A convenience-store chain fries snacks to order and wants to free the clerk from the vats. It needs a six-axis collaborative frying arm with a gripper. The arm takes a basket by the block on its handle, lowers it into the oil, shakes it, tips it out and puts it back. A filled basket weighs up to 3 kg.

Clerks work beside the arm without a fence. Apart from the grip itself, no gap in the gripper that can close on a fingertip may exceed 4 mm, and nothing along the arm may snag or gather grease. Oil vapour is constant, and the arm is hosed down nightly. The chain owns the machines and pays for every repair, so its technicians must reach the parts that fail with hand tools, in the store. Other tools must fit the same tool face.

| Need | Target or limit |
|---|---|
| Load at tool face, gripper included | 5 kg, centred up to 100 mm off the tool axis when carried upright |
| Working radius | 850 mm |
| Speed of each axis | 180°/s |
| Arm with gripper | at most 26 kg |
| Repeatability | ±0.5 mm |
| Sealing of drives and electronics | IP66; whatever lies outside must rinse clean |
| Stop | category 1, at rest within 0.5 s |
| Sink of the load if power fails at rest | at most 40 mm |
| Sideways knock on the gripper's tips | 150 N without damage |
| Supply | 48 V DC, 8 A breaker; about 200 W in ordinary work |
| Tool face | ISO 9409-1-50-4-M6 |
| Stand | four M8 bolts and two 8 mm dowels on a 150 mm circle |
| Handle block | 35 mm square, 50 mm high, gripped across its diagonal |
| Volume | 300 a year |
| Build cost, without control box | €8,000 |

The designer's answer:

## What a basket at arm's length asks of six axes

The links are 425 mm and 392 mm long, and the wrist adds 111 mm. That puts the tool axis up to 928 mm from the shoulder, so 850 mm is reached with the elbow still bent. With the load 100 mm further out, the shoulder carries 5 × 9.81 × 1.03 = 51 N m from the load. The links bring that to about 127 N m, by estimate.

Stopping from 180°/s in 0.45 s, with an estimated 10 kg m² of inertia, takes 10 × 3.14 / 0.45 = 70 N m more.

| Axis | Needed, N m | Rated / peak, N m |
|---|---|---|
| Base | 70, stopping | 135 / 204 |
| Shoulder | 127 holding, 197 stopping | 135 / 204 |
| Elbow | 53 holding | 135 / 204 |
| Wrist 1 | 12 holding | 14 / 36 |
| Wrist 2 | 5 holding | 14 / 36 |
| Wrist 3 | none upright, 5 tipped | 14 / 36 |

Wrist 1 carries 5 × 9.81 × 0.211 = 10.3 N m of load, plus the last joint's own weight. Tipping a basket swings its centre further out. That lasts about a second and draws on the peak rating.

## Choices that shape the arm

| Choice | Taken | Alternative | Why it loses |
|---|---|---|---|
| Joint sizes | two, three joints of each | one large size | three large wrists add about 8.5 kg: nearly 32 kg in all, and some 70 N m more at the shoulder |
| Gearing | strain wave, 100:1 | planetary | 5 arc minutes of play is 1.3 mm at 928 mm |
| Elbow | steps back by the shoulder's 149 mm | forearm stays outboard | the load would hang 260 mm beside the base axis, not 111 mm |
| Wiring | through hollow joints | hose along the arm | snags and gathers grease |
| Shells | sand cast | pressure die cast | eight shapes at an assumed €30,000 a tool cost €800 an arm in the first year, a tenth of the cost aim |
| Gripper power | electric | air | the site gives only 48 V |

## One joint, built twice

The flexspline is bolted to the housing and the circular spline turns, so the ratio is 101. At 180°/s the motor runs at 30 × 101 = 3,030 rpm, under its 3,100. The large motor gives 1.7 × 101 × 0.8 = 137 N m at an assumed 80% efficiency. The small one gives 0.25 × 101 × 0.7 = 18 N m at 70%. The reducer's crossed roller bearing carries the link, so no second output bearing is needed.

Without power a spring drops a pin into a ring of eight teeth on the rotor. The ring is pinched between two dry linings, so a sudden catch slips instead of breaking teeth. On a large joint the slip torque is 2 × 0.35 × 185 N × 19.3 mm = 2.5 N m, or about 252 N m at the output. That is above the rated 135 and below the reducer's momentary 369 N m. A ring nut sets the spring and can be reset without undoing a press fit.

## Links and shells that wash down

The upper tube is 80 mm across, and its wall is 2.5 mm where it is bored for the collars. At the joint's peak torque it sees 204,000 × 40 / 457,000 = 18 MPa. Tubes are bonded to turned collars, which bolt into the same ports as the joints' outputs.

Each housing is split on a 45° mitre. Behind the cap lie the drive board and the bolts that hold the housing on, so no bolt heads show at the seams. The cap squeezes a 1.6 mm sponge gasket to 1 mm, set by steel limiters. At each turning seam a V-ring touches the next housing with its lip only.

## Holding the basket when it is greasy

A pinion with an 11 mm pitch radius drives two racks, 25 mm of travel each. The motor's 5 N m gives 5 / 0.011 / 2 = 227 N on each rack. Guide friction leaves an estimated 130 N at the finger.

Friction alone is not enough to carry the basket. In two 90° vees at a greasy coefficient of 0.1, 130 N holds 37 N against a 29 N basket, with little left for shaking. So each finger has a ledge under the block. The motor's own brake keeps the jaws shut without power.

The racks run dry in an acetal guide that is open for rinsing. A guard on each rack narrows the cover's notch to 3.75 mm.

## Pieces and how they are made

| Pieces | Material | Process and what it asks |
|---|---|---|
| Foot, housings, knuckle, caps | aluminium A356, T6 | sand cast; ports and mitres machined |
| Tubes, collars | aluminium 6061-T6 | drawn tube, bored; turned bar |
| Output flanges | aluminium 7075-T6 | turned; blind threads keep the grease in |
| Motor cases, brake plates, tool and gripper bodies | aluminium 6061-T6 | turned, then milled or drilled |
| Rotor shafts, brake hubs, ring nuts | 42CrMo4 | turned; shaft journals ground |
| Toothed rings, shims | spring steel | laser cut from hardened strip |
| Tie bridges | aluminium 5052-H32 | laser cut, one bend |
| Seam rings and bands | FKM | compression moulded |
| Gaskets | silicone sponge | die cut |
| Fingers | aluminium 6061-T6 | extruded section, milled |
| Racks, pinion | stainless 303, phosphor bronze | milled; hobbed |
| Rack guide | acetal | milled |

Reducers, motors, bearings, solenoids, encoder discs and the gripper's gear motor are bought.

## Wires that turn with the joints

Power, CAN and two stop lines run from board to board through bores of 15.2 mm and 8.2 mm. A cable tube that turns with the output keeps them off the fast rotor. They are tied on both sides of each joint, so the plugs take no twist. In a wrist only about 110 mm lies on the axis, so a full turn twists it by 360 / 0.11 = 3,270° a metre. That calls for fine PTFE-insulated strand, and for a 5 A fuse on each wrist board. One short lead runs outside, from the tool flange to the gripper.

## Building it and opening it again

Each drive is assembled on the bench, except the last one's output, which is fitted in place. An empty housing is bolted on from inside through its mitre, and its drive then goes in from the output end. The arm grows outward from the upper tube, and its wiring is threaded section by section on the way. The caps follow, sealant fills the pockets over their screws, and the gripper comes last.

In the store, the sealant is cut out and three screws open a cap; once it is closed, fresh sealant fills the pockets. Three screws and a plug free the closed gripper, and two screws free a finger.

## Check against the brief

- **Load, 5 kg:** to be tested. On estimated masses the shoulder has only 6% over its holding torque, and the base bearing's tilt capacity is still to be confirmed.
- **Radius:** met, 928 mm available.
- **Speed:** to be tested under load; 3,030 of 3,100 rpm leaves only 2%.
- **Mass:** met, 23.1 of 26 kg, of which the gripper's share is an estimate.
- **Repeatability:** to be tested.
- **IP66:** to be tested. The jaws' guide lies outside the seals and is rinsed through.
- **Stop within 0.5 s:** 0.45 s expected, to be tested. The shoulder then needs 197 of its 204 N m. The estimated masses and inertia behind this must be worked out from the model before release.
- **Sink:** 34 mm on paper, to be tested. An eighth of a turn of the rotor is 0.45° at a joint. Shoulder, elbow and first wrist together lower the load by up to 14 mm before the pins catch, and the clutches then slip further. If the linings' friction falls from 0.35 to 0.30, a large clutch slips at 252 × 0.30 / 0.35 = 216 N m. The shoulder's share of 8 mm then grows by 8 × 127 / (216 − 127) = 11 mm if gear friction is ignored, and the other two slip less than 4 mm, which makes 29 mm. While the pins drop, for an assumed 20 ms, the load falls about 9.81 × 0.02² / 2 = 0.002 m, or 2 mm, which slip stretches to 2 × 216 / (216 − 127) = 5 mm. Four teeth and a clutch for 182 N m would let the load sink 107 mm, even without that time. The pins' drop time and their catch at full speed must be tested.
- **Knock of 150 N:** to be tested on the whole gripper. The finger sees about 200 MPa across its screw holes. Its screws see 150 × 96.5 / 5.5 / 17.6 = 150 MPa if preload is ignored.
- **Clerks beside it without a fence:** not shown. At 180°/s and full reach the tool axis moves at 0.928 × 3.14 = 2.9 m/s. The contact forces, and a monitored speed that keeps them within ISO/TS 15066, are still to be worked out.
- **Closing gaps up to 4 mm:** met, 3.75 mm at the cover's notch. Behind a closed finger its lane is open wider, but there the finger pushes outward and closes no gap. The jaws themselves travel at reduced current until they reach the block.
- **Nothing to snag or gather grease:** met along the tubes and at the caps, where food-grade silicone sealant fills the sunk screw pockets flush, since open ones would gather grease. Missed at the turning seams, whose open grooves must be rinsed out. A turning seam needs its gap, so the chain must say whether a groove rinsed nightly will do. Missed also at the gripper's short lead, whose loop stands some 33 mm off the gripper and can snag. A smooth cover, open at its ends for rinsing, must enclose it. Still to be worked out are the lead's tightest loop and a cover over it that clears the forearm when the wrist folds, and that leaves the gripper's plug and three screws within reach. Missed too behind the gripper, where a 0.5 mm slit leads to the tool plate's eight screw pockets; a seal must close it.
- **Supply:** 48 V met; 200 W to be tested. A fast lift at full reach takes 127 × 3.14 / 0.8 = 500 W, over 8 A, which the breaker must pass for about a second.
- **Tool face, stand, block:** met. The face has four M6 threads on 50 mm, the foot four M8 holes and two 8 mm dowel holes on 150 mm. The open jaws clear the block by 11 mm at the ledges.
- **Hold on a tipped basket:** not shown. The ledges carry the block only from below; past the horizontal, friction alone keeps it from sliding 27 mm along the vees, onto the gripper's cover. A stop above the block must be added.
- **Volume:** 300 a year suits sand moulds, turning and laser cutting.
- **Cost:** not costed; quotes must be set against the €8,000 before release. Sand casting, two joint sizes and one port pattern for each size serve it.
- **Repair in the store:** met in part. Fingers, gripper and boards come off with hand tools, though a drive board's encoder ring must then be set again by gauge. Joints are not exchangeable modules: a housing comes off only after its drive. That is the price of seams without screws. Would the chain accept a spare arm, swapped in on the four stand bolts, while a failed drive is changed at a bench?

Two more risks remain. The wrist wires work near their twist limit and need a life test. The gear motor's 64 mm length at 5 N m must be confirmed before the gripper is released.

The model that follows does not show the sealant, and still has a bare lead. The lead's cover, the slit's seal, the block's stop, the contact forces, the masses and inertia, the quotes and the gear motor's length hold up its release, as do the chain's answers on seam grooves and repairs.

design.py (build123d, millimetres) builds the pieces and their assembly, and ends with product, the parts list, where each made piece names the folder of its shop programs. Its other words: bodies: what moves as one, the first standing still; joins: how the copies of a body hold; joints: a tree, each at 0 in the pose drawn; stops: copies that meet at the end of a range; couples: gears, screws, belts and cables; order: each copy with the way it comes from, and how far; show: about six seconds of the product at work; stands: false if it is held, hung or bolted down; mounted: what a wall, door or bench holds; yearly: how many are made in a year; spec: the ratings, loads, sizes and flows of such a product; drives: what moves each axis; tools: tool points with their payload; harnesses: wires and cables with their ends, holds and runs, cut to length. Part 1 of 3:

FILE: design.py
"""Six-axis collaborative frying arm, 5 kg at 850 mm, with an electric gripper for basket handles."""

import functools
import math
from collections import defaultdict, namedtuple

from build123d import *


# ---------------------------------------------------------------- axes and pose
SHOULDER_HEIGHT = 169
SIDE_STEP = 149  # the upper arm stands this far beside J1; the elbow steps back as much
UPPER_ARM = 425
FOREARM = 392
WRIST_STEP = 111  # J4 to J5, and J5 to J6
TOOL_FACE = 97  # from J5
POSE = (-135, -13.5, 103.5, 2, -77, -47)  # J1 to J6; J2 to J4 count from straight up
TRAVEL, ELBOW_TRAVEL, SPEED, RATIO = 360, 165, 180, 101

# ---------------------------------------------------------------- fits and fasteners
LEAD_IN = 0.5
BREAK = 0.3
SPOT_FACE = 1.6
SLIP = 0.04  # comes off a pilot that is pushed in by hand
BOND = 0.05  # play of a bonded seat
PRESS, DOWEL_PRESS = 0.05, 0.02
STRETCH, SQUEEZE = 0.5, 0.2  # a band at a fixed seam is this much under its seat, and this share longer than its gap
RING_GROOVE, RING_FOOT, RING_FOOT_H = 2.5, 3.1, 1.7  # a square groove round each port's spigot squeezes the foot of a V-ring
GLAND = {1: (1.3, 0.75), 1.5: (2, 1.15)}  # width and depth of an O-ring's groove in a face, by cord
LIP_ROOT, LIP_TIP, LIP_BEND = 1.1, 0.9, 0.4  # the lip at a turning seam: its widths, and how far it is bent back when fitted
JOURNAL_FIT, SEAT_PLAY = 0.006, 0.02  # a bearing is tight on its shaft, ground to k5, and slides into its bore
GASKET, GASKET_GAP = 1.6, 1  # closed-cell silicone sponge, free and fitted
LASER_PLAY, GROOVE_PLAY = 0.3, 0.1  # of a cut disc on its sleeve, and of a snap ring in its groove
LIMITER = {2.5: 4, 3: 5, 4: 7}  # steel rings in a gasket's holes, on which the screws tighten
BOARD = 1.6
PITCH = {2: 0.4, 2.5: 0.45, 3: 0.5, 4: 0.7, 6: 1, 8: 1.25, 10: 0.75}  # M10 is the tool socket's fine thread
CLEAR = {2: 2.4, 2.5: 2.9, 3: 3.4, 4: 4.5, 6: 6.6, 8: 9}
POCKET = {2: 4.4, 2.5: 5, 3: 6, 4: 8, 6: 11, 8: 17}
CAP_HEAD = {2: 3.8, 2.5: 4.5, 3: 5.5, 4: 7, 6: 10}
BUTTON_HEAD = {2: 3.8, 2.5: 4.7, 3: 5.7, 4: 7.6}
KEY = {2: 1.5, 2.5: 2, 3: 2.5, 4: 3, 6: 5}


# ---------------------------------------------------------------- joint modules: z runs along the axis toward the cap, x out of the side port
TIE_POST_R, TIE_POST_ANGLE, TIE_POST_H = 22, 45, 15  # standoffs to which the bus is tied
BUS_R = 2.1  # the middle of the bus lies this far from what it is tied to
BUS_SIDES = 1.3, -1.3  # its power and its signal wires lie side by side


class Drive:
    """What both sizes of joint share, and the heights that follow from a size's numbers"""

    hub_flange, clutch_spring_h, shim_t, lining_t, clutch_t, nut_h = 1.5, 1.5, 0.5, 0.5, 1, 3.5  # the slip clutch, from the rotor up
    nut_pitch, thread_len, hub_flat, spanner_d, lock_m, lock_len = 0.5, 4.5, 0.7, 2, 2, 3  # its ring nut and the motor's encoder ring are locked by set screws
    teeth, tooth_tip, tooth_blend, stroke = 8, 1, 4, 3
    lip = 1.5  # the case's shoulder over the front bearing
    rear_w, spring_t, plate_t, plate_spigot = 4, 0.5, 4, 1.5
    magnet_h, magnet_skirt, magnet_gap, magnet_trim = 2, 4, 1.3, 0.5  # an encoder ring is set to run 0.4 over its reader, which is 0.9 high
    encoder_hub_h, set_m, set_angle = 7.5, 2.5, 145
    bush_collar, bush_neck, tube_seal_w = 1.5, 2, 3
    lead_angle, solenoid_angle, post_angles, keeper_angles = 180, 270, (0, 120, 240), (90, 270)
    clock_d, clock_len = 3, 10  # the dowel that clocks reducer, motor case and housing
    bridge_t, bridge_w, tab_w, tab_x = 1.5, 7, 4, -BUS_R  # the bridge over the cable tube, to whose tab the bus is tied

    def __init__(self):
        self.face_z = self.floor - self.step  # output flange's face
        self.spline_z = self.face_z + self.flange_t
        self.web_z = self.spline_z + self.gear_len
        self.ring_z = self.web_z - self.ring_h
        self.seat_z = self.web_z + self.web_t  # where the drive seats in its housing
        self.wave_z = self.spline_z + self.flange_boss + 1
        self.shaft_z = self.wave_z + 2 * self.wave_m + 0.5
        self.front_z = self.seat_z - self.lip - self.front_w
        self.hub_end_z = self.front_z - self.snap_t - self.snap_land - self.seal_w
        self.stack_z = self.seat_z + 1 + self.coil
        self.brake_z = self.stack_z + self.stack + 2
        self.clutch_spring_z = self.brake_z + self.hub_flange
        self.shim_z = self.clutch_spring_z + self.clutch_spring_h
        self.flat_z = self.shim_z - 1
        self.star_z = self.shim_z + self.shim_t + self.lining_t + self.clutch_t
        self.nut_z = self.star_z + self.lining_t
        self.nut_top = self.nut_z + self.nut_h
        self.rear_z = self.nut_top + 0.5
        self.rim_z = self.rear_z + 2
        self.plate_z = self.rim_z + self.plate_t
        self.board_z = self.plate_z + self.post_h
        self.shaft_top = self.board_z - self.magnet_gap - self.magnet_h - self.magnet_trim
        self.tube_bearing_z = self.shaft_top - 0.5 - self.tube_bearing_w
        self.tube_seal_z = self.tube_bearing_z - 0.5 - self.tube_seal_w
        self.magnet_z = self.board_z + BOARD + self.magnet_gap
        self.encoder_hub_z = self.magnet_z + self.magnet_h
        self.bush_z = self.encoder_hub_z + self.encoder_hub_h
        self.tube_z, self.tube_top = self.face_z + 4, self.bush_z - self.bush_neck - 0.5
        self.bridge_z = self.board_z + BOARD + TIE_POST_H
        self.case_pcd = (self.case_d + self.stator_d) / 2


class LargeDrive(Drive):
    """J1 to J3: high-torque size 25 hat reducer, 70 x 25 frameless motor."""

    name, step, rated, peak, momentary, amps = "Large", SIDE_STEP, 135, 204, 369, 10
    d, end, seam, band = 116, 74, 4, 7  # barrel, its output end, the rings at turning and fixed seams
    # port
    spigot, recess, floor, plate, way = 105, 90, 58, 7, 36
    port_n, port_m, port_pcd, port_screw, dowel, dowel_len = 8, 6, 56, 16, 5, 12
    # reducer and output flange
    gear, gear_d, gear_len, ring_h, spline_d, mesh_d, hat_d, wave_h = 25, 110, 33, 20, 85, 66, 88, 12
    gear_n, gear_m, gear_pcd, gear_screw, spline_pcd, spline_screw = 12, 4, 102, 30, 77, 12
    flange_t, flange_boss, shoulder, keeper_screw, gear_grams = 9, 5.5, 12, 20, (170, 520, 560, 190)
    cord, case_ring = 1.5, 90  # O-rings close the grease in on both faces of the reducer
    # motor and its case
    web_t, pilot, case_d, hub_d, case_m, case_screw, slot = 4, 88, 82, 52, 3, 10, 10
    stator_d, stator_bore, rotor_bore, stack, coil, torque, motor_grams = 70, 51, 40, 25, 5, 1.7, (223, 110, 148)
    journal, shaft_bore, front_d, front_w, rear_d, seal_d, seal_w, wave_m, wave_screw = 30, 20, 42, 7, 37, 45, 5, 3, 8
    snap_t, snap_w, snap_land, shaft_groove, bore_groove = 1.5, 2.3, 2, 29.2, 43.2  # snap rings SW 30 and SB 42
    # brake, encoders and board
    sleeve_d, lining_d, clutch_d, star_d, tooth_w = 35, 42, 45, 61, 5
    waves, wave_w, wave_t, clutch_free, clutch_load = 4, 4.5, 0.45, 2.55, 185
    pin_r, pin_d, nose_m, solenoid_d, solenoid_h, pull = 28.5, 4, 8, 19, 16, (2, 8)
    tube_d, tube_bore, tube_bearing_d, tube_bearing_w, tube_seal_d = 17, 15.2, 26, 5, 23
    magnet_d, reader_r, pole = 34, 13.5, 1.5
    post_r, post_m, post_h, board_d, board_flat, tie_spread, tab_h = 30, 3, 8, 86, 38, 60, 10
    port_plugs, tube_plugs, motor_plug, brake_plug = ((26, -11), (24, 10.5)), ((-4, 22.5), (6, 20.5)), (-24, 0), (16, -32)  # the bus has a power and a signal plug


class WristDrive(Drive):
    """J4 to J6: high-torque size 14 hat reducer, 50 x 8 frameless motor."""

    name, step, rated, peak, momentary, amps = "Wrist", WRIST_STEP, 14, 36, 70, 2.4
    d, end, seam, band = 78, 55, 3, 6
    # port
    spigot, recess, floor, plate, way = 68, 54, 44, 5, 20
    port_n, port_m, port_pcd, port_screw, dowel, dowel_len = 6, 4, 31, 12, 3, 10
    # reducer and output flange
    gear, gear_d, gear_len, ring_h, spline_d, mesh_d, hat_d, wave_h = 14, 70, 24, 16, 50, 37, 56, 8
    gear_n, gear_m, gear_pcd, gear_screw, spline_pcd, spline_screw = 8, 3, 64, 25, 44, 10
    flange_t, flange_boss, shoulder, keeper_screw, gear_grams = 8, 3.5, 10, 16, (55, 200, 145, 50)
    cord, case_ring = 1, 57  # O-rings close the grease in on both faces of the reducer
    # motor and its case
    web_t, pilot, case_d, hub_d, case_m, case_screw, slot = 3, 58.5, 58, 33.5, 2, 8, 8
    stator_d, stator_bore, rotor_bore, stack, coil, torque, motor_grams = 50, 35, 26, 8, 4, 0.25, (40, 43, 32)
    journal, shaft_bore, front_d, front_w, rear_d, seal_d, seal_w, wave_m, wave_screw = 20, 12, 27, 4, 27, 30, 4, 2, 6
    snap_t, snap_w, snap_land, shaft_groove, bore_groove = 1.2, 1.75, 1.8, 19.2, 28  # snap rings SW 20 and SB 27
    # brake, encoders and board
    sleeve_d, lining_d, clutch_d, star_d, tooth_w = 25, 31, 35, 45, 4
    waves, wave_w, wave_t, clutch_free, clutch_load = 3, 3.5, 0.3, 2.3, 27
    pin_r, pin_d, nose_m, solenoid_d, solenoid_h, pull = 21, 3, 6, 12, 13, (1.5, 6)
    tube_d, tube_bore, tube_bearing_d, tube_bearing_w, tube_seal_d = 10, 8.2, 15, 4, 14
    magnet_d, reader_r, pole = 29, 11.25, 1.28
    post_r, post_m, post_h, board_d, board_flat, tie_spread, tab_h = 21.5, 2, 10, 57, 26, 0, 13
    port_plugs, tube_plugs, motor_plug, brake_plug = ((17.5, -8.5), (16.5, 9)), ((-3, 18), (6, 17)), (-19, 0), (11.5, -19)


LARGE, WRIST = LargeDrive(), WristDrive()
DRIVES = (LARGE,) * 3 + (WRIST,) * 3

# A shell is a T of two barrels. Its crown is a flat that leans away from the port, and its cap parts from it on a mitre.
Shell = namedtuple("Shell", "name drive port top top_r top_x blend edge wall mitre cap_m grip far near")  # far, near: x, y and length of the cap screws
CROWN_LEAN, MITRE, THROAT = 12, 45, 18  # the branch widens toward the output end at THROAT
SHOULDER_SHELL = Shell("Shoulder", LARGE, 71, 56, 44, -13, 12, 4, 4, 17, 4, 6, (-52.5, 0, 10), (25, 27, 20))
ELBOW_SHELL = Shell("Elbow", LARGE, 63, 52, 44, -12, 11, 3, 4, 17, 4, 6, (-52.5, 0, 10), (21, 32, 20))
WRIST_SHELL = Shell("Wrist", WRIST, 53, 50, 31, -7, 12, 5, 3.5, 11, 2.5, 3.8, (-35, 0, 6), (23, 16, 20))
KNUCKLE_SHELL = SHOULDER_SHELL._replace(name="Knuckle", mitre=3, near=(30, 34, 10))
SHELLS = (SHOULDER_SHELL,) * 2 + (ELBOW_SHELL,) + (WRIST_SHELL,) * 3
LID_T, LID_EDGE, LID_POCKET = 6, 4, 14  # the screws' pockets break through the rim

# Links are drawn tube, bored at both ends and bonded onto turned collars.
Tube = namedtuple("Tube", "d wall seat")
Collar = namedtuple("Collar", "shell tube rim flare")  # rim and flare end this far from the port's face
UPPER_TUBE, FOREARM_TUBE, LAP, GLUE_LINE = Tube(80, 3, 75), Tube(75, 2.5, 71), 25, 0.1
SHOULDER_COLLAR = Collar(SHOULDER_SHELL, UPPER_TUBE, 15, 28)
ELBOW_COLLAR = Collar(ELBOW_SHELL, UPPER_TUBE, 15, 28)
FOREARM_COLLAR = Collar(KNUCKLE_SHELL, FOREARM_TUBE, 15, 29)
WRIST_COLLAR = Collar(WRIST_SHELL, FOREARM_TUBE, 9, 18)

# foot
FOOT_D, FOOT_T, FOOT_PCD, FOOT_BOLT, FOOT_DOWEL, FOOT_WAIST, FOOT_BORE = 173, 10, 150, 8, 8, 126, 106
COVER_D, COVER_T, COVER_PCD, COVER_DEPTH, COVER_N = 128, 3, 117, 4.5, 6
SOCKET_Z, SOCKET_PAD, SOCKET_PAD_D, SOCKET_BORE, SOCKET_HOLES = 44, 65, 40, 20, 19.8  # M23 square-flange receptacle
EARTH_R, EARTH_SEAT = 41, 0.5
FOOT_FLOOR = SHOULDER_HEIGHT + LARGE.face_z
FOOT_TOP = SHOULDER_HEIGHT - LARGE.end - LARGE.seam

# ---------------------------------------------------------------- tool end: z runs along J6 from J5's axis, x toward the tool socket
ISO_PILOT, ISO_RECESS, ISO_PCD, ISO_M, ISO_DOWEL = 63, 31.5, 50, 6, 6  # ISO 9409-1-50-4-M6
TOOL_SEAM, TOOL_RIM, TOOL_RIM_D, TOOL_RING = 86, 91.5, 77, (74, 2)
TOOL_FLOOR, TOOL_BORE, TOOL_PCD, TOOL_N, INNER_CORD = 64, 62, 69, 8, 1  # a second O-ring lies inside the screws
TOOL_SCREW_ANGLE = 15  # the plate's screws stand clear of the socket and of the key's pocket
TOOL_SOCKET_Z, TOOL_SOCKET_SEAT, PLUG_R, PLUG_ARM = 76, 37.5, 52, 15
KEY_Z, KEY_ANGLE, KEY_SIZE, KEY_SEAT, KEY_STEM = 74, -105, (22, 11), 35.5, 5
TOOL_BOARD_D, TOOL_BOARD_BORE, TOOL_POST_R, TOOL_POST_H, TOOL_POSTS, TOOL_TIE_R = 60, 23, 27, 5, (45, 135, 315), 7.5
TOOL_BUS_PLUGS, TOOL_OUT_PLUG, TOOL_KEY_PLUG = ((-26.5, 4), (-24, -5.5)), (0, 23), (8, -23)
PEG_D, PEG_REACH, PEG_PITCH = 1.7, 7.18, 2.5  # the pegs of a right-angle Nano-Fit header
GRIPPER_D, COUPLING_TOP, COUPLING_END, GRIPPER_END, LINER, GRIPPER_COVER = 78, 92, 111, 183, 1, 3
ADAPTER_D, ADAPTER_END, ADAPTER_SCREW_Z, ADAPTER_ANGLE = 70, 102, 99.5, 90
TOOL_DOWEL_IN, DOWEL_SLOT, DOWEL_SLOT_DEPTH = 6.4, (ISO_DOWEL + 2, ISO_DOWEL + SEAT_PLAY), 4  # the dowel stands in the tool face, and reaches into a radial slot of the adapter
COUPLING_FLOOR, COUPLING_BORE, COUPLING_SPIGOT, SPIGOT_END, NOSE_END, GRIPPER_BORE = 104, 54, 73, 120, 125, 69
WELL_D, WELL_BORE, WELL_FLOOR, ADAPTER_BORE = 31, 28, 93, 32  # the coupling's well for the motor's brake reaches through the adapter into the tool face's recess
GRIPPER_RING, GLAND_D, GLAND_END = (68.5, 1.5), 70.9, 122.4
GRIPPER_BOARD_D, GRIPPER_POST_R, GRIPPER_POST_H, GRIPPER_POSTS = 66, 27, 20, (45, 135, 270)
GRIPPER_LEAD_PLUG, GRIPPER_MOTOR_PLUG = (24, 0), (-24, 0)
GRIPPER_SCREW_Z, OUTLET_Z, OUTLET_R, OUTLET_STEM, LEAD_D = 116, 107, 45, 5, 6
OUTLET_DEPTH, OUTLET_BARB, OUTLET_DROP = 14, 0.4, 5
CLIP_Z, CLIP_ANGLE, CLIP_REACH, CLIP_END, CLIP_W, CLIP_T = 151.5, -5, 11, 16, 10, 1.2
JAW_ANGLE, JAW_STROKE = 60, 25
MOTOR_Z, MOTOR_LEAD_Z, MOTOR_PILOT, MOTOR_PILOT_H, MOTOR_PCD = 158, 116, 22, 2, 28
OUTPUT_STAGE, INPUT_STAGES, MOTOR_CAN, MOTOR_BRAKE = (42, 18), (36, 20), (32, 15), (26, 11)  # the gear motor from its face back: diameter and length
MOTOR_SHAFT, MOTOR_KEY, MOTOR_KEY_LEN, MOTOR_SEAL, SCREW_SEAL = 10, 3, 10, (16, 4), (3.6, 7.5, 1)
MODULE, PINION_TEETH, BACKLASH = 1, 22, 0.1
RACK_Z, RACK_BACK, RACK_TAIL, RACK_HEAD, RACK_PLAY = 171, 20, -8, 8, 0.05
TAIL_SLANT, TAIL_GAP, GUARD_T, GUARD_PLAY, GUARD_SCREW_X = 30, 1, 2, 0.25, 42.5
CHANNEL_Z, CHANNEL_W, CHANNEL_DOWEL_X, SHROUD_BORE, SHROUD_D, SHROUD_GAP = 167, 44, 24, 24.6, 27.4, 17.6
GUIDE_Y, GUIDE_PINS, GUIDE_D, GUIDE_DEPTH = 16.2, (0, 24), 3, 3
FINGER_X, FINGER_T, FINGER_W, FINGER_HOLES, FINGER_RIB, JAW_Z, JAW_W, FINGER_TIP, FINGER_ROOT = 47, 8, 19, 9, 7, 207, 50, 268, 5.5
FINGER_SCREW_Z, VEE_X, VEE_RELIEF, LEDGE, LEDGE_T = 177, 44.5, 8, 2.5, 4
FINGER_M, SLEEVE, SLEEVE_SEAT = 4, (5.3, 7, 3), 1.6  # a centring sleeve round each of a finger's screws: bore, outside, length


# ---------------------------------------------------------------- modelling aids
UP, DOWN = (Align.CENTER, Align.CENTER, Align.MIN), (Align.CENTER, Align.CENTER, Align.MAX)
Holes = namedtuple("Holes", "kind plane spots d depth above", defaults=(0,))  # the plane's z points out of the metal


def tan(degrees):
    return math.tan(math.radians(degrees))


def polar(r, degrees):
    return r * math.cos(math.radians(degrees)), r * math.sin(math.radians(degrees))


def circle_of(pcd, n, start=None):
    """Even places on a bolt circle; unless told, they straddle the x axis."""
    return [polar(pcd / 2, (180 / n if start is None else start) + k * 360 / n) for k in range(n)]


def top(z):
    return Plane.XY.offset(z)


def bottom(z):
    return Plane((0, 0, z), (1, 0, 0), (0, 0, -1))


def radial(r, degrees, z):
    """A plane that looks out from the z axis, with its x along that axis."""
    return Plane((*polar(r, degrees), z), (0, 0, 1), (*polar(1, degrees), 0))


def R(radius):
    """Marks a corner of a profile as rounded; a plain number chamfers it."""
    return -radius


def profile(*corners):
    """Half section of a round piece, through corners (diameter, z[, chamfer or R])."""
    with BuildSketch(Plane.XZ) as half:
        Polygon(*[(d / 2, z) for d, z, *_ in corners], align=None)
        for d, z, size in (c for c in corners if any(c[2:])):
            corner = half.vertices().sort_by_distance((d / 2, z, 0))[0]
            chamfer(corner, size) if size > 0 else fillet(corner, -size)
    return half.sketch


def ring_profile(bore, d, z0, z1, *edge):
    return profile((bore, z0, *edge), (d, z0, *edge), (d, z1, *edge), (bore, z1, *edge))


def tap_drill(h):
    """Diameter and depth of the drilled hole under a blind thread."""
    return h.d - PITCH[h.d], h.depth + 1.6 * PITCH[h.d]


def sink(*patterns):
    """Cuts hole patterns into the part that is being built."""
    for h in patterns:
        with Locations(*[h.plane.location * Pos(x, y, h.above) for x, y in h.spots]):
            Cylinder((CLEAR[h.d] if h.kind == "countersunk" else h.d) / 2, h.depth + h.above, align=DOWN, mode=Mode.SUBTRACT)
            if h.kind == "tapped":
                Cylinder(tap_drill(h)[0] / 2, tap_drill(h)[1] + h.above, align=DOWN, mode=Mode.SUBTRACT)
            if h.kind == "countersunk":  # ISO 10642
                Cone(0, 1.12 * h.d + h.above, 1.12 * h.d + h.above, align=DOWN, mode=Mode.SUBTRACT)


def make_ring(bore, d, z0, z1, *edge):
    with BuildPart() as ring:
        revolve(ring_profile(bore, d, z0, z1, *edge), Axis.Z)
    return ring.part


def groove(bore, d, z0, z1):
    """Cuts a square groove about the z axis into the part that is being built."""
    revolve(ring_profile(bore, d, z0, z1), Axis.Z, mode=Mode.SUBTRACT)


# ---------------------------------------------------------------- the skin of a joint
CORE_EDGE = 2
OVERRUN = 6  # the skin runs at least this far past its machined ends
BOSS_END = 35  # the cap screws' bosses run this far above the mitre, into the cap's wall


def crown(s, inset=0):
    return Plane((0, 0, s.top), (1, 0, tan(CROWN_LEAN)), (-tan(CROWN_LEAN), 0, 1)).offset(-inset)


def mitre(s, offset=0):
    return Plane((0, 0, s.mitre), (1, 0, tan(MITRE)), (-tan(MITRE), 0, 1)).offset(offset)


def port_plane(j):
    """The floor of the side port's recess."""
    return radial(j.floor, 0, 0)


def tee(s, inset):
    """The barrel, drawn in toward its crown, and the branch to the port."""
    r, low, high = s.drive.d / 2, -s.drive.end - 3 * OVERRUN, s.top + 14
    with BuildPart() as body:
        for k in range(15):
            z = low + k * (high - low) / 14
            drawn_in = (max(z, 0) / s.top) ** 2
            with BuildSketch(Plane((s.top_x * drawn_in, 0, z), (-1, 0, 0), (0, 0, 1))):
                Circle(r - (r - s.top_r) * drawn_in - inset * (1 + 0.2 * drawn_in))
        loft()
        split(bisect_by=crown(s, inset), keep=Keep.BOTTOM)
        for x in (0, s.port + 2 * OVERRUN):
            waist, throat = 0.07 * r * (1 - x / s.port), tan(THROAT) * (s.port - x) / 2
            with BuildSketch(Plane((x, 0, -waist - throat), (0, 0, -1), (1, 0, 0))):
                Circle(r - waist - inset)
                scale(by=(1 + throat / (r - waist - inset), 1, 1))
        loft()
    return body.part


def bend(s, inset):
    """The knuckle: a quarter turn between two ports."""
    with BuildPart() as body:
        with BuildSketch(Plane((0, 0, -s.port), (-1, 0, 0), (0, 0, 1))):
            Circle(s.drive.d / 2 - inset)
        revolve(axis=Axis((s.port, 0, -s.port), (0, 1, 0)), revolution_arc=90)
        extrude(body.faces().filter_by(GeomType.PLANE), 2 * OVERRUN)
    return body.part


@functools.cache
def skin(s):
    if s is KNUCKLE_SHELL:
        return bend(s, 0)
    with BuildPart() as body:
        add(tee(s, 0))
        barrel, branch = (f for f in body.faces() if f.geom_type != GeomType.PLANE)
        fillet([e for e in barrel.edges() if e in branch.edges()], s.blend)
        fillet(body.faces().filter_by(GeomType.PLANE).sort_by(Axis.Z)[-1].edges(), s.edge)
    return body.part


def cap_spots(s):
    """The cap's screws on the mitre: the far one, and the two beside the port."""
    slant = math.hypot(1, tan(MITRE))
    return [(s.far[0] * slant, 0)], [(s.near[0] * slant, y) for y in (-s.near[1], s.near[1])]


@functools.cache
def room(s, low=None, bosses=None):
    """The cored hollow of a shell, above the drive's seat and behind the port's plate"""
    j, (start, end) = s.drive, bosses or (-s.grip - 6, BOSS_END)
    with BuildPart() as hollow:
        add((bend if s is KNUCKLE_SHELL else tee)(s, s.wall))
        split(bisect_by=top(low or j.seat_z + j.shoulder))
        split(bisect_by=port_plane(j).offset(-j.plate - 1), keep=Keep.BOTTOM)
        fillet((hollow.faces().filter_by(Axis.X) + hollow.faces().filter_by(Axis.Z)).edges(), CORE_EDGE)
        if s is KNUCKLE_SHELL:  # a lip round the lid's opening
            window = section(hollow.part, mitre(s), mode=Mode.PRIVATE)
            split(bisect_by=mitre(s, -s.wall), keep=Keep.BOTTOM)
            extrude(Pos(mitre(s).z_dir * -(s.wall + 0.5)) * window, 5 * s.wall, mitre(s).z_dir)
        with Locations(*[mitre(s, start).location * Pos(*spot) for spot in sum(cap_spots(s), [])]):
            Cylinder(s.cap_m + 2.5, end - start, align=UP, mode=Mode.SUBTRACT)  # bosses of the cap screws
    return hollow.part.solids().sort_by(SortBy.VOLUME)[-1]


def deep_room(s, bosses=None):
    """The same hollow without the drive's seat, for caps and knuckle."""
    return room(s, s.drive.plate + 1 - s.drive.floor, bosses)


def port_holes(j, plane):
    """Bolt and dowel holes through a port's plate"""
    return (Holes("drilled", plane, circle_of(j.port_pcd, j.port_n), CLEAR[j.port_m], j.plate + 1),
            Holes("reamed through", plane, [(j.port_pcd / 2, 0)], j.dowel, j.plate + 1))


def tie_post_hole(plane):
    """For the post beside a large port's cable way, to which the bus is tied"""
    return Holes("tapped through", plane, [polar(TIE_POST_R, TIE_POST_ANGLE)], 3, LARGE.plate + 1)


def port_seats(j, plane):
    """Spot faces under the heads of a port's bolts"""
    behind = Plane(plane.offset(-j.plate - 1).origin, plane.x_dir, -plane.z_dir)
    return Holes("spot faced", behind, circle_of(j.port_pcd, j.port_n), POCKET[j.port_m], SPOT_FACE)


def cut_port(j, plane, face):
    """Machines a port in the part that is being built: ring seat and groove, recess, cable way and holes. face: its height over the floor."""
    tip, far, land = face + j.seam - 1, face + 4 * OVERRUN, j.spigot + 2 * RING_GROOVE
    waste = profile((0, -j.plate - 2), (j.way, -j.plate - 2), (j.way, 0), (j.recess, 0), (j.recess, tip, LEAD_IN), (j.spigot, tip),
                    (j.spigot, face - RING_GROOVE), (land, face - RING_GROOVE), (land, face), (j.d + 12, face), (j.d + 12, far), (0, far))
    revolve(plane.location * waste, Axis(plane.origin, plane.z_dir), mode=Mode.SUBTRACT)
    sink(*port_holes(j, plane), port_seats(j, plane))


def gear_bore(j):
    return j.gear_d + 0.6


def housing_gear_holes(j):
    return Holes("tapped", bottom(j.seat_z), circle_of(j.gear_pcd, j.gear_n), j.gear_m, j.gear_screw - j.ring_h - j.web_t + 1.6 * PITCH[j.gear_m])


def clock_hole(j, plane, d, depth, kind="drilled"):
    return Holes(kind, plane, [(j.gear_pcd / 2, 0)], d, depth)


def housing_clock_hole(j):
    return clock_hole(j, bottom(j.seat_z), j.clock_d + 0.2, j.clock_len / 2)


def housing_cap_holes(s):
    return Holes("tapped", mitre(s), sum(cap_spots(s), []), s.cap_m, s.grip + 1.6 * PITCH[s.cap_m])


def make_housing(s):
    j = s.drive
    with BuildPart() as housing:
        add(skin(s))
        split(bisect_by=mitre(s), keep=Keep.BOTTOM)
        split(bisect_by=top(-j.end))
        add(room(s), mode=Mode.SUBTRACT)
        above = j.seat_z + j.shoulder + 1
        revolve(profile((0, -j.end), (gear_bore(j) + 2 * LEAD_IN, -j.end), (gear_bore(j), LEAD_IN - j.end), (gear_bore(j), j.seat_z), (j.pilot, j.seat_z, BREAK), (j.pilot, above), (0, above)),
                Axis.Z, mode=Mode.SUBTRACT)  # seat of the drive
        cut_port(j, port_plane(j), s.port - j.floor)
        sink(housing_gear_holes(j), housing_clock_hole(j), housing_cap_holes(s))
    return housing.part


def cap_holes(s):
    """The screw holes from the gasket face, then the far and the near pockets from outside."""
    inside = mitre(s, GASKET_GAP)
    through = Holes("drilled", Plane(inside.origin, inside.x_dir, -inside.z_dir), sum(cap_spots(s), []), CLEAR[s.cap_m], s.near[2] - s.grip)
    return through, *(Holes("spot faced", mitre(s, screw[2] - s.grip + 16), spots, POCKET[s.cap_m] + 0.5, 16) for spots, screw in zip(cap_spots(s), (s.far, s.near)))


def make_cap(s):
    with BuildPart() as cap:
        add(skin(s))
        split(bisect_by=mitre(s, GASKET_GAP))
        add(deep_room(s), mode=Mode.SUBTRACT)
        sink(*cap_holes(s))
    return cap.part


@functools.cache
def mitre_face(s):
    """The wall where the mitre cuts it, laid flat."""
    plane = mitre(s, GASKET_GAP / 2)
    outer, inner = (plane.to_local_coords(section(Part() + body, plane)).faces()[0] for body in (skin(s), deep_room(s)))
    return outer, inner


def gasket_outline(s):
    outer, inner = mitre_face(s)
    with BuildSketch() as flat:
        add(outer)
        add(inner, mode=Mode.SUBTRACT)
        with Locations(*sum(cap_spots(s), [])):
            Circle(LIMITER[s.cap_m] / 2, mode=Mode.SUBTRACT)
    return flat.sketch


def make_cap_gasket(s):
    flat = gasket_outline(s)
    with BuildPart() as gasket:
        extrude(flat, GASKET, dir=(0, 0, 1))
    return gasket.part


def knuckle_ports():
    """The elbow knuckle has two ports: one on J3's output, one for the forearm."""
    return bottom(-LARGE.floor), port_plane(LARGE)


def make_knuckle():
    s = KNUCKLE_SHELL
    with BuildPart() as knuckle:
        add(skin(s))
        split(bisect_by=mitre(s), keep=Keep.BOTTOM)
        add(deep_room(s), mode=Mode.SUBTRACT)
        for plane in knuckle_ports():
            cut_port(LARGE, plane, s.port - LARGE.floor)
        sink(housing_cap_holes(s), tie_post_hole(knuckle_ports()[1]))
    return knuckle.part


def lid_holes():
    s = KNUCKLE_SHELL
    spots = sum(cap_spots(s), [])
    return (Holes("drilled", top(LID_T), spots, CLEAR[s.cap_m], LID_T),
            Holes("spot faced", top(LID_T), spots, LID_POCKET, LID_T + GASKET_GAP + s.grip - s.far[2]))


def make_knuckle_lid():
    flat = mitre_face(KNUCKLE_SHELL)[0]
    with BuildPart() as lid:
        extrude(flat, LID_T, dir=(0, 0, 1))
        fillet(lid.faces().sort_by(Axis.Z)[-1].edges(), LID_EDGE)
        sink(*lid_holes())
    return lid.part


def seam_ring_profile(j):
    """A V-ring whose foot is squeezed 19% between the walls of a port's groove, so that warmth only tightens it.
    Only its thin lip, greased with H1 grease, touches the next housing's end."""
    bore, foot = (j.spigot + RING_GROOVE + side * RING_FOOT for side in (-1, 1))
    heel, d, tip, body, high = j.d - 2 * j.seam - 0.5, j.d - 0.6, j.d - 0.6 - 2 * LIP_BEND, 0.35 * j.seam, j.seam + LIP_BEND
    return profile((bore, -RING_FOOT_H, LEAD_IN), (foot, -RING_FOOT_H, LEAD_IN), (foot, 0), (d, 0), (d, body), (heel + 2 * LIP_ROOT, body, R(0.2)),
                   (tip, high - 0.7 * LIP_TIP), (tip - 1.4 * LIP_TIP, high), (heel, body + 0.2), (bore, body + 0.2))


def make_seam_ring(j):
    with BuildPart() as ring:
        revolve(seam_ring_profile(j), Axis.Z)
    return ring.part


def make_seam_band(j):
    """Sits on a collar with its flat back on the shoulder; the port's bolts press the housing against its crowned end."""
    bore, middle, crest = j.spigot - STRETCH, (j.spigot + j.d) / 2 + RING_GROOVE, (1 + SQUEEZE) * j.band
    with BuildPart() as band:
        revolve(profile((bore, 0), (j.d + 0.4, 0), (j.d + 0.4, j.band - 0.8), (middle + 1, crest), (middle - 1, crest), (bore, j.band)), Axis.Z)
    return band.part


# ---------------------------------------------------------------- tubes and collars
def collar_end(c):
    """From the port's floor to the end of the tube."""
    return c.shell.port - c.shell.drive.floor + c.flare


def collar_profile(c):
    j, face, end = c.shell.drive, c.shell.port - c.shell.drive.floor, collar_end(c)
    seat, web, step = c.tube.seat - 2 * GLUE_LINE, j.port_screw - j.plate + 1, face + j.seam - 0.7
    rim = face + c.rim
    if j is LARGE:  # a round shoulder and a hollow flare
        flare = (j.d, rim, R(6)), (c.tube.d, rim + tan(20) * (j.d - c.tube.d) / 2, R(8))
        inside = ((seat - 6, web, R(2)),)
    else:
        flare = ((j.d, rim),)
        inside = (seat - 6, step + 7), (j.recess - 10, step + 7), (j.recess - 10, web)
    return profile((j.way, 0, 1), (j.recess - SLIP, 0, LEAD_IN), (j.recess - SLIP, step), (j.spigot, step, BREAK), (j.spigot, face + j.band), (j.d, face + j.band, BREAK), *flare,
                   (c.tube.d, end), (seat, end), (seat, end + LAP, 1), (seat - 6, end + LAP, LEAD_IN), *inside, (j.way, web, 1))


def collar_holes(c):
    """Threads and dowel hole of the spigot that bolts into a port"""
    j = c.shell.drive
    web = j.port_screw - j.plate + 1
    return Holes("tapped through", bottom(0), circle_of(j.port_pcd, j.port_n), j.port_m, web), Holes("reamed through", bottom(0), [(j.port_pcd / 2, 0)], j.dowel - DOWEL_PRESS, web)


def make_collar(c):
    with BuildPart() as collar:
        revolve(collar_profile(c), Axis.Z)
        sink(*collar_holes(c))
    return collar.part


def tube_length(span, *collars):
    return span - sum(c.shell.port + c.flare for c in collars)


UPPER_TUBE_LEN = tube_length(UPPER_ARM, SHOULDER_COLLAR, ELBOW_COLLAR)
FOREARM_TUBE_LEN = tube_length(FOREARM, FOREARM_COLLAR, WRIST_COLLAR)


def tube_profile(tube, length):
    bore, deep = tube.d - 2 * tube.wall, LAP + 1
    return profile((tube.seat, 0, LEAD_IN), (tube.d, 0), (tube.d, length), (tube.seat, length, LEAD_IN), (tube.seat, length - deep), (bore, length - deep - 2), (bore, deep + 2), (tube.seat, deep))


def make_tube(tube, length):
    with BuildPart() as link:
        revolve(tube_profile(tube, length), Axis.Z)
    return link.part


# ---------------------------------------------------------------- foot
def foot_outside(z0, z1):
    """Corners of the foot's cast outside between two heights."""
    return (FOOT_D, z0), (FOOT_D, FOOT_T + 1, R(3)), (FOOT_WAIST, FOOT_T + 4, R(8)), (LARGE.d, 66, R(100)), (LARGE.d, z1)


FOOT_CEILING = FOOT_FLOOR - LARGE.plate - 1
SOCKET_PLANE = radial(SOCKET_PAD, 0, SOCKET_Z)


def foot_holes():
    bolts = circle_of(FOOT_PCD, 4)
    return {
        "bolts": Holes("drilled", bottom(0), bolts, CLEAR[FOOT_BOLT], FOOT_T + 4),
        "bolt seats": Holes("spot faced", top(FOOT_T + 7), bolts, POCKET[FOOT_BOLT], 7),
        "dowels": Holes("reamed", bottom(0), circle_of(FOOT_PCD, 2), FOOT_DOWEL, 7),
        "cover": Holes("tapped", bottom(COVER_DEPTH), circle_of(COVER_PCD, COVER_N), 3, 7.2),
        "earth seat": Holes("spot faced", bottom(FOOT_CEILING), [(EARTH_R, 0)], 10, EARTH_SEAT),
        "earth": Holes("tapped through", top(FOOT_FLOOR), [(EARTH_R, 0)], 4, LARGE.plate + 1),
        "tie post": tie_post_hole(top(FOOT_FLOOR)),
        "socket": Holes("drilled", SOCKET_PLANE, [(0, 0)], SOCKET_BORE, 15),
        "socket screws": Holes("tapped", SOCKET_PLANE, circle_of(SOCKET_HOLES * math.sqrt(2), 4), 3, 6),
    }


def foot_skin(z0, z1):
    with BuildPart() as body:
        revolve(Rot(0, 0, 180) * profile((0, z0), *foot_outside(z0, z1), (0, z1)), Axis.Z)
        with Locations(SOCKET_PLANE):
            Cylinder(SOCKET_PAD_D / 2, 14, align=DOWN)
        fillet(body.edges(Select.NEW), CORE_EDGE)
    return body.part


def make_foot():
    with BuildPart() as foot:
        add(foot_skin(0, FOOT_TOP + OVERRUN))
        revolve(profile((0, 0), (COVER_D + 1, 0), (COVER_D + 1, COVER_DEPTH), (FOOT_BORE, COVER_DEPTH), (FOOT_BORE, FOOT_CEILING, R(4)), (0, FOOT_CEILING)), Axis.Z, mode=Mode.SUBTRACT)
        cut_port(LARGE, top(FOOT_FLOOR), FOOT_TOP - FOOT_FLOOR)
        sink(*foot_holes().values())
    return foot.part


def foot_cover_holes():
    return Holes("countersunk", bottom(0), circle_of(COVER_PCD, COVER_N), 3, COVER_T)


def make_foot_cover():
    with BuildPart() as cover:
        Cylinder(COVER_D / 2, COVER_T, align=UP)
        sink(foot_cover_holes())
    return cover.part


def make_foot_gasket():
    with BuildPart() as gasket:
        revolve(ring_profile(FOOT_BORE, COVER_D, 0, GASKET), Axis.Z)
        sink(Holes("drilled", bottom(0), circle_of(COVER_PCD, COVER_N), LIMITER[3], GASKET))
    return gasket.part


# ---------------------------------------------------------------- made pieces of a drive
def output_flange_profile(j):
    inner = j.spline_z + j.flange_boss
    return profile((j.tube_bore, j.face_z, R(3)), (j.recess - SLIP, j.face_z, LEAD_IN), (j.recess - SLIP, j.spline_z, BREAK), (j.mesh_d - SLIP, j.spline_z), (j.mesh_d - SLIP, inner, BREAK),
                   (j.tube_d + BOND, inner, LEAD_IN), (j.tube_d + BOND, j.tube_z), (j.tube_bore, j.tube_z))


def output_flange_holes(j):
    """The spline's screws pass outside its O-ring. The port's bolts and dowel lie inside it, in blind holes."""
    face, spots, engaged = bottom(j.face_z), circle_of(j.spline_pcd, j.gear_n), j.port_screw - j.plate - 1 + SPOT_FACE
    return (Holes("drilled", face, spots, CLEAR[j.gear_m], j.flange_t), Holes("spot faced", face, spots, POCKET[j.gear_m], j.gear_m + 0.4),
            Holes("tapped", face, circle_of(j.port_pcd, j.port_n), j.port_m, engaged + 1.6 * PITCH[j.port_m]),
            Holes("reamed", face, [(j.port_pcd / 2, 0)], j.dowel - DOWEL_PRESS, j.dowel_len - j.plate + 2.5))


def make_output_flange(j):
    with BuildPart() as flange:
        revolve(output_flange_profile(j), Axis.Z)
        sink(*output_flange_holes(j))
    return flange.part


def motor_case_profile(j):
    seal_z, spigot_z, bore, seat, lip_d = j.hub_end_z + j.seal_w, j.web_z - 1.5, j.stator_d + BOND, j.front_d + SEAT_PLAY, j.front_d - 2
    return profile((j.seal_d, j.hub_end_z, LEAD_IN), (j.hub_d, j.hub_end_z, LEAD_IN), (j.hub_d, spigot_z), (j.hat_d - SLIP, spigot_z, BREAK), (j.hat_d - SLIP, j.web_z),
                   (j.gear_d, j.web_z, BREAK), (j.gear_d, j.seat_z, LEAD_IN), (j.pilot - SLIP, j.seat_z), (j.pilot - SLIP, j.seat_z + 3), (j.case_d, j.seat_z + 6),
                   (j.case_d, j.rim_z, BREAK), (bore, j.rim_z, BREAK), (bore, j.stack_z), (j.stator_d - 2, j.stack_z), (j.stator_d - 2, j.seat_z),
                   (lip_d, j.seat_z, BREAK), (lip_d, j.seat_z - j.lip), (seat, j.seat_z - j.lip), (seat, seal_z, BREAK), (j.seal_d, seal_z))


def snap_grooves(j):
    """In the shaft and in the case. Each ring of the front bearing lies between a shoulder and a snap ring, so it takes the wave generator's thrust both ways."""
    span = j.front_z - j.snap_t, j.front_z + GROOVE_PLAY
    return (j.shaft_groove, j.journal + 1, *span), (j.front_d - 1, j.bore_groove, *span)


def case_gland(j):
    width, depth = GLAND[j.cord]
    return j.case_ring, j.case_ring + 2 * width, j.web_z, j.web_z + depth


def keeper_spots(j):
    """Two screws keep reducer and motor case together until the drive is in its housing."""
    return [polar(j.gear_pcd / 2, a) for a in j.keeper_angles]


def motor_case_holes(j):
    return (Holes("drilled", bottom(j.web_z), circle_of(j.gear_pcd, j.gear_n), CLEAR[j.gear_m], j.web_t),
            Holes("tapped", top(j.rim_z), circle_of(j.case_pcd, 4), j.case_m, j.case_screw - j.plate_t + 1),
            Holes("tapped through", bottom(j.web_z), keeper_spots(j), j.case_m, j.web_t),
            clock_hole(j, bottom(j.web_z), j.clock_d - DOWEL_PRESS, j.web_t, "reamed through"))


def lead_slot(j):
    """The way of the motor's leads through the wall of the case and past the plate and board."""
    with BuildSketch() as slot:
        with Locations(Rot(0, 0, j.lead_angle) * Pos(j.stator_d / 2 - 1 + j.slot, 0)):
            RectangleRounded(2 * j.slot, j.slot, 2.5)
    return slot.sketch


def make_motor_case(j):
    with BuildPart() as case:
        revolve(motor_case_profile(j), Axis.Z)
        groove(*snap_grooves(j)[1])
        groove(*case_gland(j))
        with Locations(Rot(0, 0, j.lead_angle) * Pos(j.case_pcd / 2, 0, j.stack_z + j.stack)):
            Box(12, j.slot, 20, align=UP, mode=Mode.SUBTRACT)  # takes the stator's lead block, and so clocks it
        sink(*motor_case_holes(j))
    return case.part


def rotor_shaft_profile(j, stock=0):
    journal, seat, collar, hub = j.journal + JOURNAL_FIT + stock, j.rotor_bore - BOND, j.rotor_bore + 4, j.journal + 1 + PRESS
    free, past = j.journal - SEAT_PLAY + stock, j.rear_z + j.rear_w + 1  # the encoder ring slides on the end above the rear bearing
    return profile((j.shaft_bore, j.shaft_z), (journal, j.shaft_z, BREAK + stock / 2), (journal, j.seat_z - j.lip), (j.journal + 2, j.seat_z - j.lip), (j.journal + 2, j.seat_z + 1, R(0.5)), (collar, j.seat_z + 1, BREAK),
                   (collar, j.stack_z - 2, BREAK), (seat, j.stack_z - 2, R(0.6)), (seat, j.brake_z, LEAD_IN), (hub, j.brake_z, R(0.6)), (hub, j.rear_z - 1.5), (journal, j.rear_z - 0.5),
                   (journal, past), (free, past + 0.5), (free, j.shaft_top, BREAK), (j.tube_bearing_d + SEAT_PLAY, j.shaft_top, BREAK), (j.tube_bearing_d + SEAT_PLAY, j.tube_bearing_z),
                   (j.tube_seal_d, j.tube_bearing_z, 0.1), (j.tube_seal_d, j.tube_seal_z), (j.shaft_bore, j.tube_seal_z))


def rotor_shaft_holes(j):
    return Holes("tapped", bottom(j.shaft_z), circle_of((j.journal + j.shaft_bore) / 2, 4), j.wave_m, j.wave_screw - j.wave_m + 1)


def make_rotor_shaft(j):
    with BuildPart() as shaft:
        revolve(rotor_shaft_profile(j), Axis.Z)
        groove(*snap_grooves(j)[0])
        sink(rotor_shaft_holes(j))
    return shaft.part


def brake_hub_profile(j):
    """The flange carries the clutch's spring, and the sleeve ends in the ring nut's fine thread."""
    bore, neck = j.journal + 1, j.journal + 2.8
    return profile((bore, j.brake_z, 0.6), (j.clutch_d, j.brake_z, BREAK), (j.clutch_d, j.clutch_spring_z), (j.sleeve_d, j.clutch_spring_z), (j.sleeve_d, j.nut_top, 0.4),
                   (neck, j.nut_top), (neck, j.rear_z), (bore, j.rear_z))


def sleeve_outline(j, play=0):
    """Two flats on the hub's sleeve drive the shim."""
    with BuildSketch() as flat:
        Circle((j.sleeve_d + play) / 2)
        Rectangle(j.clutch_d, j.sleeve_d - 2 * j.hub_flat + play, mode=Mode.INTERSECT)
    return flat.sketch


def make_brake_hub(j):
    with BuildPart() as hub:
        revolve(brake_hub_profile(j), Axis.Z)
        with Locations((0, 0, j.flat_z)), PolarLocations(j.sleeve_d / 2, 2, 90):
            Box(2 * j.hub_flat, j.sleeve_d, j.rear_z - j.brake_z, align=UP, mode=Mode.SUBTRACT)
    return hub.part


def shim_outline(j):
    hole = sleeve_outline(j, LASER_PLAY)
    with BuildSketch() as flat:
        Circle(j.clutch_d / 2)
        add(hole, mode=Mode.SUBTRACT)
    return flat.sketch


def make_clutch_shim(j):
    flat = shim_outline(j)
    with BuildPart() as shim:
        extrude(flat, j.shim_t)
    return shim.part


def star_outline(j):
    """Light and springy: if the power fails at full speed, ring and pin must take up the ring's own 0.12 J (wrist 0.04 J) without a set, which a test has to show."""
    root, tip = j.lining_d / 2 - 1, j.star_d / 2
    with BuildSketch() as star:
        Circle(j.lining_d / 2)
        with PolarLocations(0, j.teeth, j.solenoid_angle + 180 / j.teeth):
            Polygon((root, -j.tooth_w / 2), (tip, -j.tooth_tip / 2), (tip, j.tooth_tip / 2), (root, j.tooth_w / 2), align=None)
        fillet([v for v in star.vertices() if abs(math.hypot(v.X, v.Y) - j.lining_d / 2) < 0.01 and abs(v.Y) > 0.01], j.tooth_blend)
        Circle((j.sleeve_d + LASER_PLAY) / 2, mode=Mode.SUBTRACT)
    return star.sketch


def make_toothed_ring(j):
    star = star_outline(j)
    with BuildPart() as ring:
        extrude(star, j.clutch_t)
    return ring.part


def preload_ring_profile(j, stock=0):
    """The ring nut that sets the clutch. It is reached with the brake plate off, and its set screw through the case's lead slot."""
    bore, mouth = j.sleeve_d - stock, 0.1 + stock / 2
    return profile((bore, j.nut_z, mouth), (j.clutch_d, j.nut_z, BREAK), (j.clutch_d, j.nut_top, BREAK), (bore, j.nut_top, mouth))


def preload_ring_holes(j):
    """For a pin spanner; and two threads, of which the one over a flat of the hub takes the set screw, so that the nut locks at every quarter turn."""
    wall = (j.clutch_d - j.sleeve_d) / 2
    return (Holes("drilled", top(j.nut_top), circle_of(j.sleeve_d + wall, 2, 135), j.spanner_d, j.spanner_d),
            *(Holes("tapped through", radial(j.clutch_d / 2, a, j.nut_z + j.nut_h / 2), [(0, 0)], j.lock_m, wall + 0.5) for a in (90, 0)))


def make_preload_ring(j):
    with BuildPart() as ring:
        revolve(preload_ring_profile(j), Axis.Z)
        sink(*preload_ring_holes(j))
    return ring.part


def brake_plate_profile(j):
    low, lip_z = j.rim_z - j.plate_spigot, j.rear_z + j.rear_w + j.spring_t
    return profile((j.rear_d + SEAT_PLAY, low, BREAK), (j.stator_d, low, BREAK), (j.stator_d, j.rim_z), (j.case_d, j.rim_z), (j.case_d, j.plate_z, BREAK), (j.journal + 2, j.plate_z, BREAK), (j.journal + 2, lip_z), (j.rear_d + SEAT_PLAY, lip_z))


def post_spots(j):
    return [polar(j.post_r, a) for a in j.post_angles]


def brake_plate_holes(j):
    face, t = top(j.plate_z), j.plate_t + j.plate_spigot
    return (Holes("drilled", face, circle_of(j.case_pcd, 4), j.case_m + 0.2, j.plate_t), Holes("tapped through", face, post_spots(j), j.post_m, t),
            Holes("tapped through", face, [polar(j.pin_r, j.solenoid_angle)], j.nose_m, t))


def make_brake_plate(j):
    slot = lead_slot(j)
    with BuildPart() as plate:
        revolve(brake_plate_profile(j), Axis.Z)
        extrude(slot, j.end, both=True, mode=Mode.SUBTRACT)
        sink(*brake_plate_holes(j))
    return plate.part


def cable_tube_profile(j, stock=0):
    d = j.tube_d - 0.01 + stock  # g6: it slides through its seal and bearing
    return profile((j.tube_bore, j.tube_z, 0.2), (d, j.tube_z, BREAK + stock / 2), (d, j.tube_top, BREAK + stock / 2), (j.tube_bore, j.tube_top, 0.2))


def make_cable_tube(j):
    with BuildPart() as tube:
        revolve(cable_tube_profile(j), Axis.Z)
    return tube.part


def cable_bush_profile(j):
    """Keeps the wires off the turning end of the cable tube."""
    bore, neck, collar = j.tube_bore - 0.2, j.tube_d + 2 * PRESS, j.tube_d + 4
    return profile((bore, -j.bush_neck, BREAK), (neck, -j.bush_neck, BREAK), (neck, 0), (collar, 0), (collar, j.bush_collar), (bore, j.bush_collar, R(j.bush_collar)))


def make_cable_bush(j):
    with BuildPart() as bush:
        revolve(cable_bush_profile(j), Axis.Z)
    return bush.part

def encoder_hub_profile(j):
    """Carries the output's encoder ring. It is slid down onto a feeler gauge, and its set screw is then tightened."""
    bore, d, flange = j.tube_d + SEAT_PLAY, j.tube_d + 7, j.magnet_d - 6
    return profile((bore, j.encoder_hub_z, BREAK), (flange, j.encoder_hub_z), (flange, j.encoder_hub_z + 1), (d, j.encoder_hub_z + 1), (d, j.bush_z, LEAD_IN), (bore, j.bush_z, LEAD_IN))


def encoder_hub_hole(j):
    return Holes("tapped through", radial(j.tube_d / 2 + 3.5, j.set_angle, j.encoder_hub_z + 3), [(0, 0)], j.set_m, 4)


def make_encoder_hub(j):
    with BuildPart() as hub:
        revolve(encoder_hub_profile(j), Axis.Z)
        sink(encoder_hub_hole(j))
    return hub.part


def bridge_outline(j, stem_end):
    """A bar between two posts, with a stem toward the axis."""
    (x, y), _ = post_spots(j)[1:]
    with BuildSketch() as flat:
        with Locations((x, 0)):
            SlotCenterToCenter(2 * y, j.bridge_w, rotation=90)
            Rectangle(stem_end - x, j.tab_w, align=(Align.MIN, Align.CENTER))
        fillet([v for v in flat.vertices() if abs(v.Y) < j.tab_w and abs(v.X - x - j.bridge_w / 2) < 0.01], 0.6)
    return flat.sketch


def bridge_holes(j):
    return Holes("drilled", top(j.bridge_t), post_spots(j)[1:], CLEAR[j.post_m], j.bridge_t)


def make_tie_bridge(j):
    t = j.bridge_t
    flat = bridge_outline(j, j.tab_x - 2 * t)
    with BuildPart() as bridge:
        extrude(flat, t)
        revolve(bridge.faces().sort_by(Axis.X)[-1], Axis((j.tab_x - 2 * t, 0, 2 * t), (0, -1, 0)), 90)
        extrude(bridge.faces().sort_by(Axis.Z)[-1], j.tab_h - 2 * t)
        sink(bridge_holes(j))
    return bridge.part


def make_drive_board(j):
    slot = lead_slot(j)
    with BuildPart() as board:
        with BuildSketch():
            Circle(j.board_d / 2)
            Circle(j.tube_d / 2 + 1, mode=Mode.SUBTRACT)
            add(slot, mode=Mode.SUBTRACT)
            with Locations((j.board_flat + 5, 0)):
                Rectangle(10, j.board_d, mode=Mode.SUBTRACT)
            with Locations(Rot(0, 0, j.solenoid_angle) * Pos(j.pin_r + 10, 0)):
                SlotCenterToCenter(20, j.solenoid_d + 1.5, mode=Mode.SUBTRACT)
            with Locations(*post_spots(j)):
                Circle(j.post_m / 2 + 0.1, mode=Mode.SUBTRACT)
        extrude(amount=BOARD)
    return board.part


# ---------------------------------------------------------------- tool flange
TOOL_SOCKET_PLANE = radial(TOOL_SOCKET_SEAT, 0, TOOL_SOCKET_Z)
KEY_PLANE = radial(KEY_SEAT, KEY_ANGLE, KEY_Z)


def tool_body_profile(mouth=LEAD_IN):
    j = WRIST
    tip, face, spline = j.end + 1, j.end + j.seam, -j.spline_z
    groove_d, groove_z = TOOL_BORE + 2.6 * INNER_CORD, TOOL_SEAM - 0.8 * INNER_CORD
    return profile((j.tube_d + BOND, spline, LEAD_IN), (j.spline_d + SLIP, spline), (j.spline_d + SLIP, tip, BREAK),
                   (j.spigot, tip, BREAK), (j.spigot, face), (j.d, face, BREAK), (j.d, TOOL_SEAM, BREAK), (groove_d, TOOL_SEAM), (groove_d, groove_z), (TOOL_BORE, groove_z),
                   (TOOL_BORE, TOOL_FLOOR), (j.tube_bore, TOOL_FLOOR, mouth), (j.tube_bore, -j.tube_z), (j.tube_d + BOND, -j.tube_z))


def tool_body_holes():
    j = WRIST
    return {
        "spline": Holes("drilled", top(TOOL_FLOOR), circle_of(j.spline_pcd, j.gear_n), CLEAR[j.gear_m], TOOL_FLOOR + j.spline_z),
        "posts": Holes("tapped through", top(TOOL_FLOOR), [polar(TOOL_POST_R, a) for a in TOOL_POSTS], 2, 8),
        "tie post": Holes("tapped through", top(TOOL_FLOOR), [(TOOL_TIE_R, 0)], 2, TOOL_FLOOR + j.spline_z),  # its post is set in thread sealant, against the reducer's grease
        "plate": Holes("tapped", top(TOOL_SEAM), circle_of(TOOL_PCD, TOOL_N, TOOL_SCREW_ANGLE), 2.5, 6),
        "socket seat": Holes("spot faced", TOOL_SOCKET_PLANE.offset(2), [(0, 0)], 15, 2),
        "socket": Holes("tapped through", TOOL_SOCKET_PLANE, [(0, 0)], 10, 7.5),
        "key": Holes("drilled", KEY_PLANE, [(0, 0)], KEY_STEM, 5),
    }


def key_outline(play=0):
    with BuildSketch(KEY_PLANE) as oval:
        SlotOverall(KEY_SIZE[0] + play, KEY_SIZE[1] + play, rotation=90)
    return oval.sketch


def make_tool_body():
    pocket, face = key_outline(0.2), WRIST.end + WRIST.seam
    with BuildPart() as body:
        revolve(tool_body_profile(), Axis.Z)
        groove(WRIST.spigot, WRIST.spigot + 2 * RING_GROOVE, face, face + RING_GROOVE)
        extrude(pocket, 5, mode=Mode.SUBTRACT)
        sink(*tool_body_holes().values())
    return body.part


def tool_plate_profile():
    low, groove = TOOL_SEAM - 2, TOOL_SEAM + 0.8 * TOOL_RING[1]
    return profile((0, low), (TOOL_BORE - SLIP, low, BREAK), (TOOL_BORE - SLIP, TOOL_SEAM), (TOOL_RING[0], TOOL_SEAM), (TOOL_RING[0], groove), (TOOL_RIM_D, groove), (TOOL_RIM_D, TOOL_RIM, LEAD_IN),
                   (ISO_PILOT - SLIP, TOOL_RIM), (ISO_PILOT - SLIP, TOOL_FACE, LEAD_IN), (ISO_RECESS, TOOL_FACE, LEAD_IN), (ISO_RECESS, TOOL_FACE - 6), (0, TOOL_FACE - 6))


def tool_plate_holes():
    spots = circle_of(TOOL_PCD, TOOL_N, TOOL_SCREW_ANGLE)
    return (Holes("tapped", top(TOOL_FACE), circle_of(ISO_PCD, 4), ISO_M, 9), Holes("reamed", top(TOOL_FACE), [(ISO_PCD / 2, 0)], ISO_DOWEL, 7),
            Holes("drilled", top(TOOL_RIM), spots, CLEAR[2.5], TOOL_RIM - TOOL_SEAM), Holes("spot faced", top(TOOL_RIM), spots, POCKET[2.5], 2.6))


def make_tool_plate():
    with BuildPart() as plate:
        revolve(tool_plate_profile(), Axis.Z)
        sink(*tool_plate_holes())
    return plate.part


def make_ring_board(d, bore, posts):
    with BuildPart() as board:
        with BuildSketch():
            Circle(d / 2)
            Circle(bore / 2, mode=Mode.SUBTRACT)
            with Locations(*posts.spots):
                Circle(posts.d / 2 + 0.1, mode=Mode.SUBTRACT)
        extrude(amount=BOARD)
    return board.part


def make_tool_board():
    x, y = TOOL_BUS_PLUGS[0]
    with BuildPart() as board:
        add(make_ring_board(TOOL_BOARD_D, TOOL_BOARD_BORE, tool_body_holes()["posts"]))
        with Locations((x + PEG_REACH, y)), GridLocations(0, PEG_PITCH, 1, 2):
            Hole(PEG_D / 2)
    return board.part


# ---------------------------------------------------------------- gripper; its body's x is the way the jaws open
OUTLET_PLANE = radial(GRIPPER_D / 2, 180, OUTLET_Z)
CLIP_PLANE = radial(GRIPPER_D / 2, CLIP_ANGLE, CLIP_Z)


def rim_screws(start, z, spigot):
    """Three countersunk screws through the gripper's barrel, and their blind threads in the spigot inside it."""
    planes = [radial(GRIPPER_D / 2 - 0.2, start + 120 * k, z) for k in range(3)]
    return ([Holes("countersunk", p, [(0, 0)], 3, (GRIPPER_D - spigot) / 2 + 0.5, 0.3) for p in planes],
            [Holes("tapped", radial(spigot / 2, start + 120 * k, z), [(0, 0)], 3, 7) for k in range(3)])


ADAPTER_SCREWS = rim_screws(ADAPTER_ANGLE, ADAPTER_SCREW_Z, ADAPTER_D)
BODY_SCREWS = rim_screws(0, GRIPPER_SCREW_Z, COUPLING_SPIGOT)[0], rim_screws(JAW_ANGLE, GRIPPER_SCREW_Z, COUPLING_SPIGOT)[1]


def adapter_profile():
    """Stays on the ISO 9409-1 flange; three screws free the closed gripper from it"""
    return profile((ADAPTER_BORE, TOOL_FACE, BREAK), (ISO_PILOT, TOOL_FACE), (ISO_PILOT, COUPLING_TOP, LEAD_IN), (ADAPTER_D - SLIP, COUPLING_TOP, BREAK),
                   (ADAPTER_D - SLIP, ADAPTER_END, LEAD_IN), (ADAPTER_BORE, ADAPTER_END, BREAK))


def adapter_holes():
    return Holes("countersunk", top(ADAPTER_END - 0.2), circle_of(ISO_PCD, 4), ISO_M, ADAPTER_END - TOOL_FACE, 0.2)


def dowel_slot():
    """The pilot alone centres the adapter. The dowel only clocks it, so their distance may stray."""
    with BuildSketch(top(TOOL_FACE)) as slot:
        with Locations((ISO_PCD / 2, 0)):
            SlotOverall(*DOWEL_SLOT)
    return slot.sketch
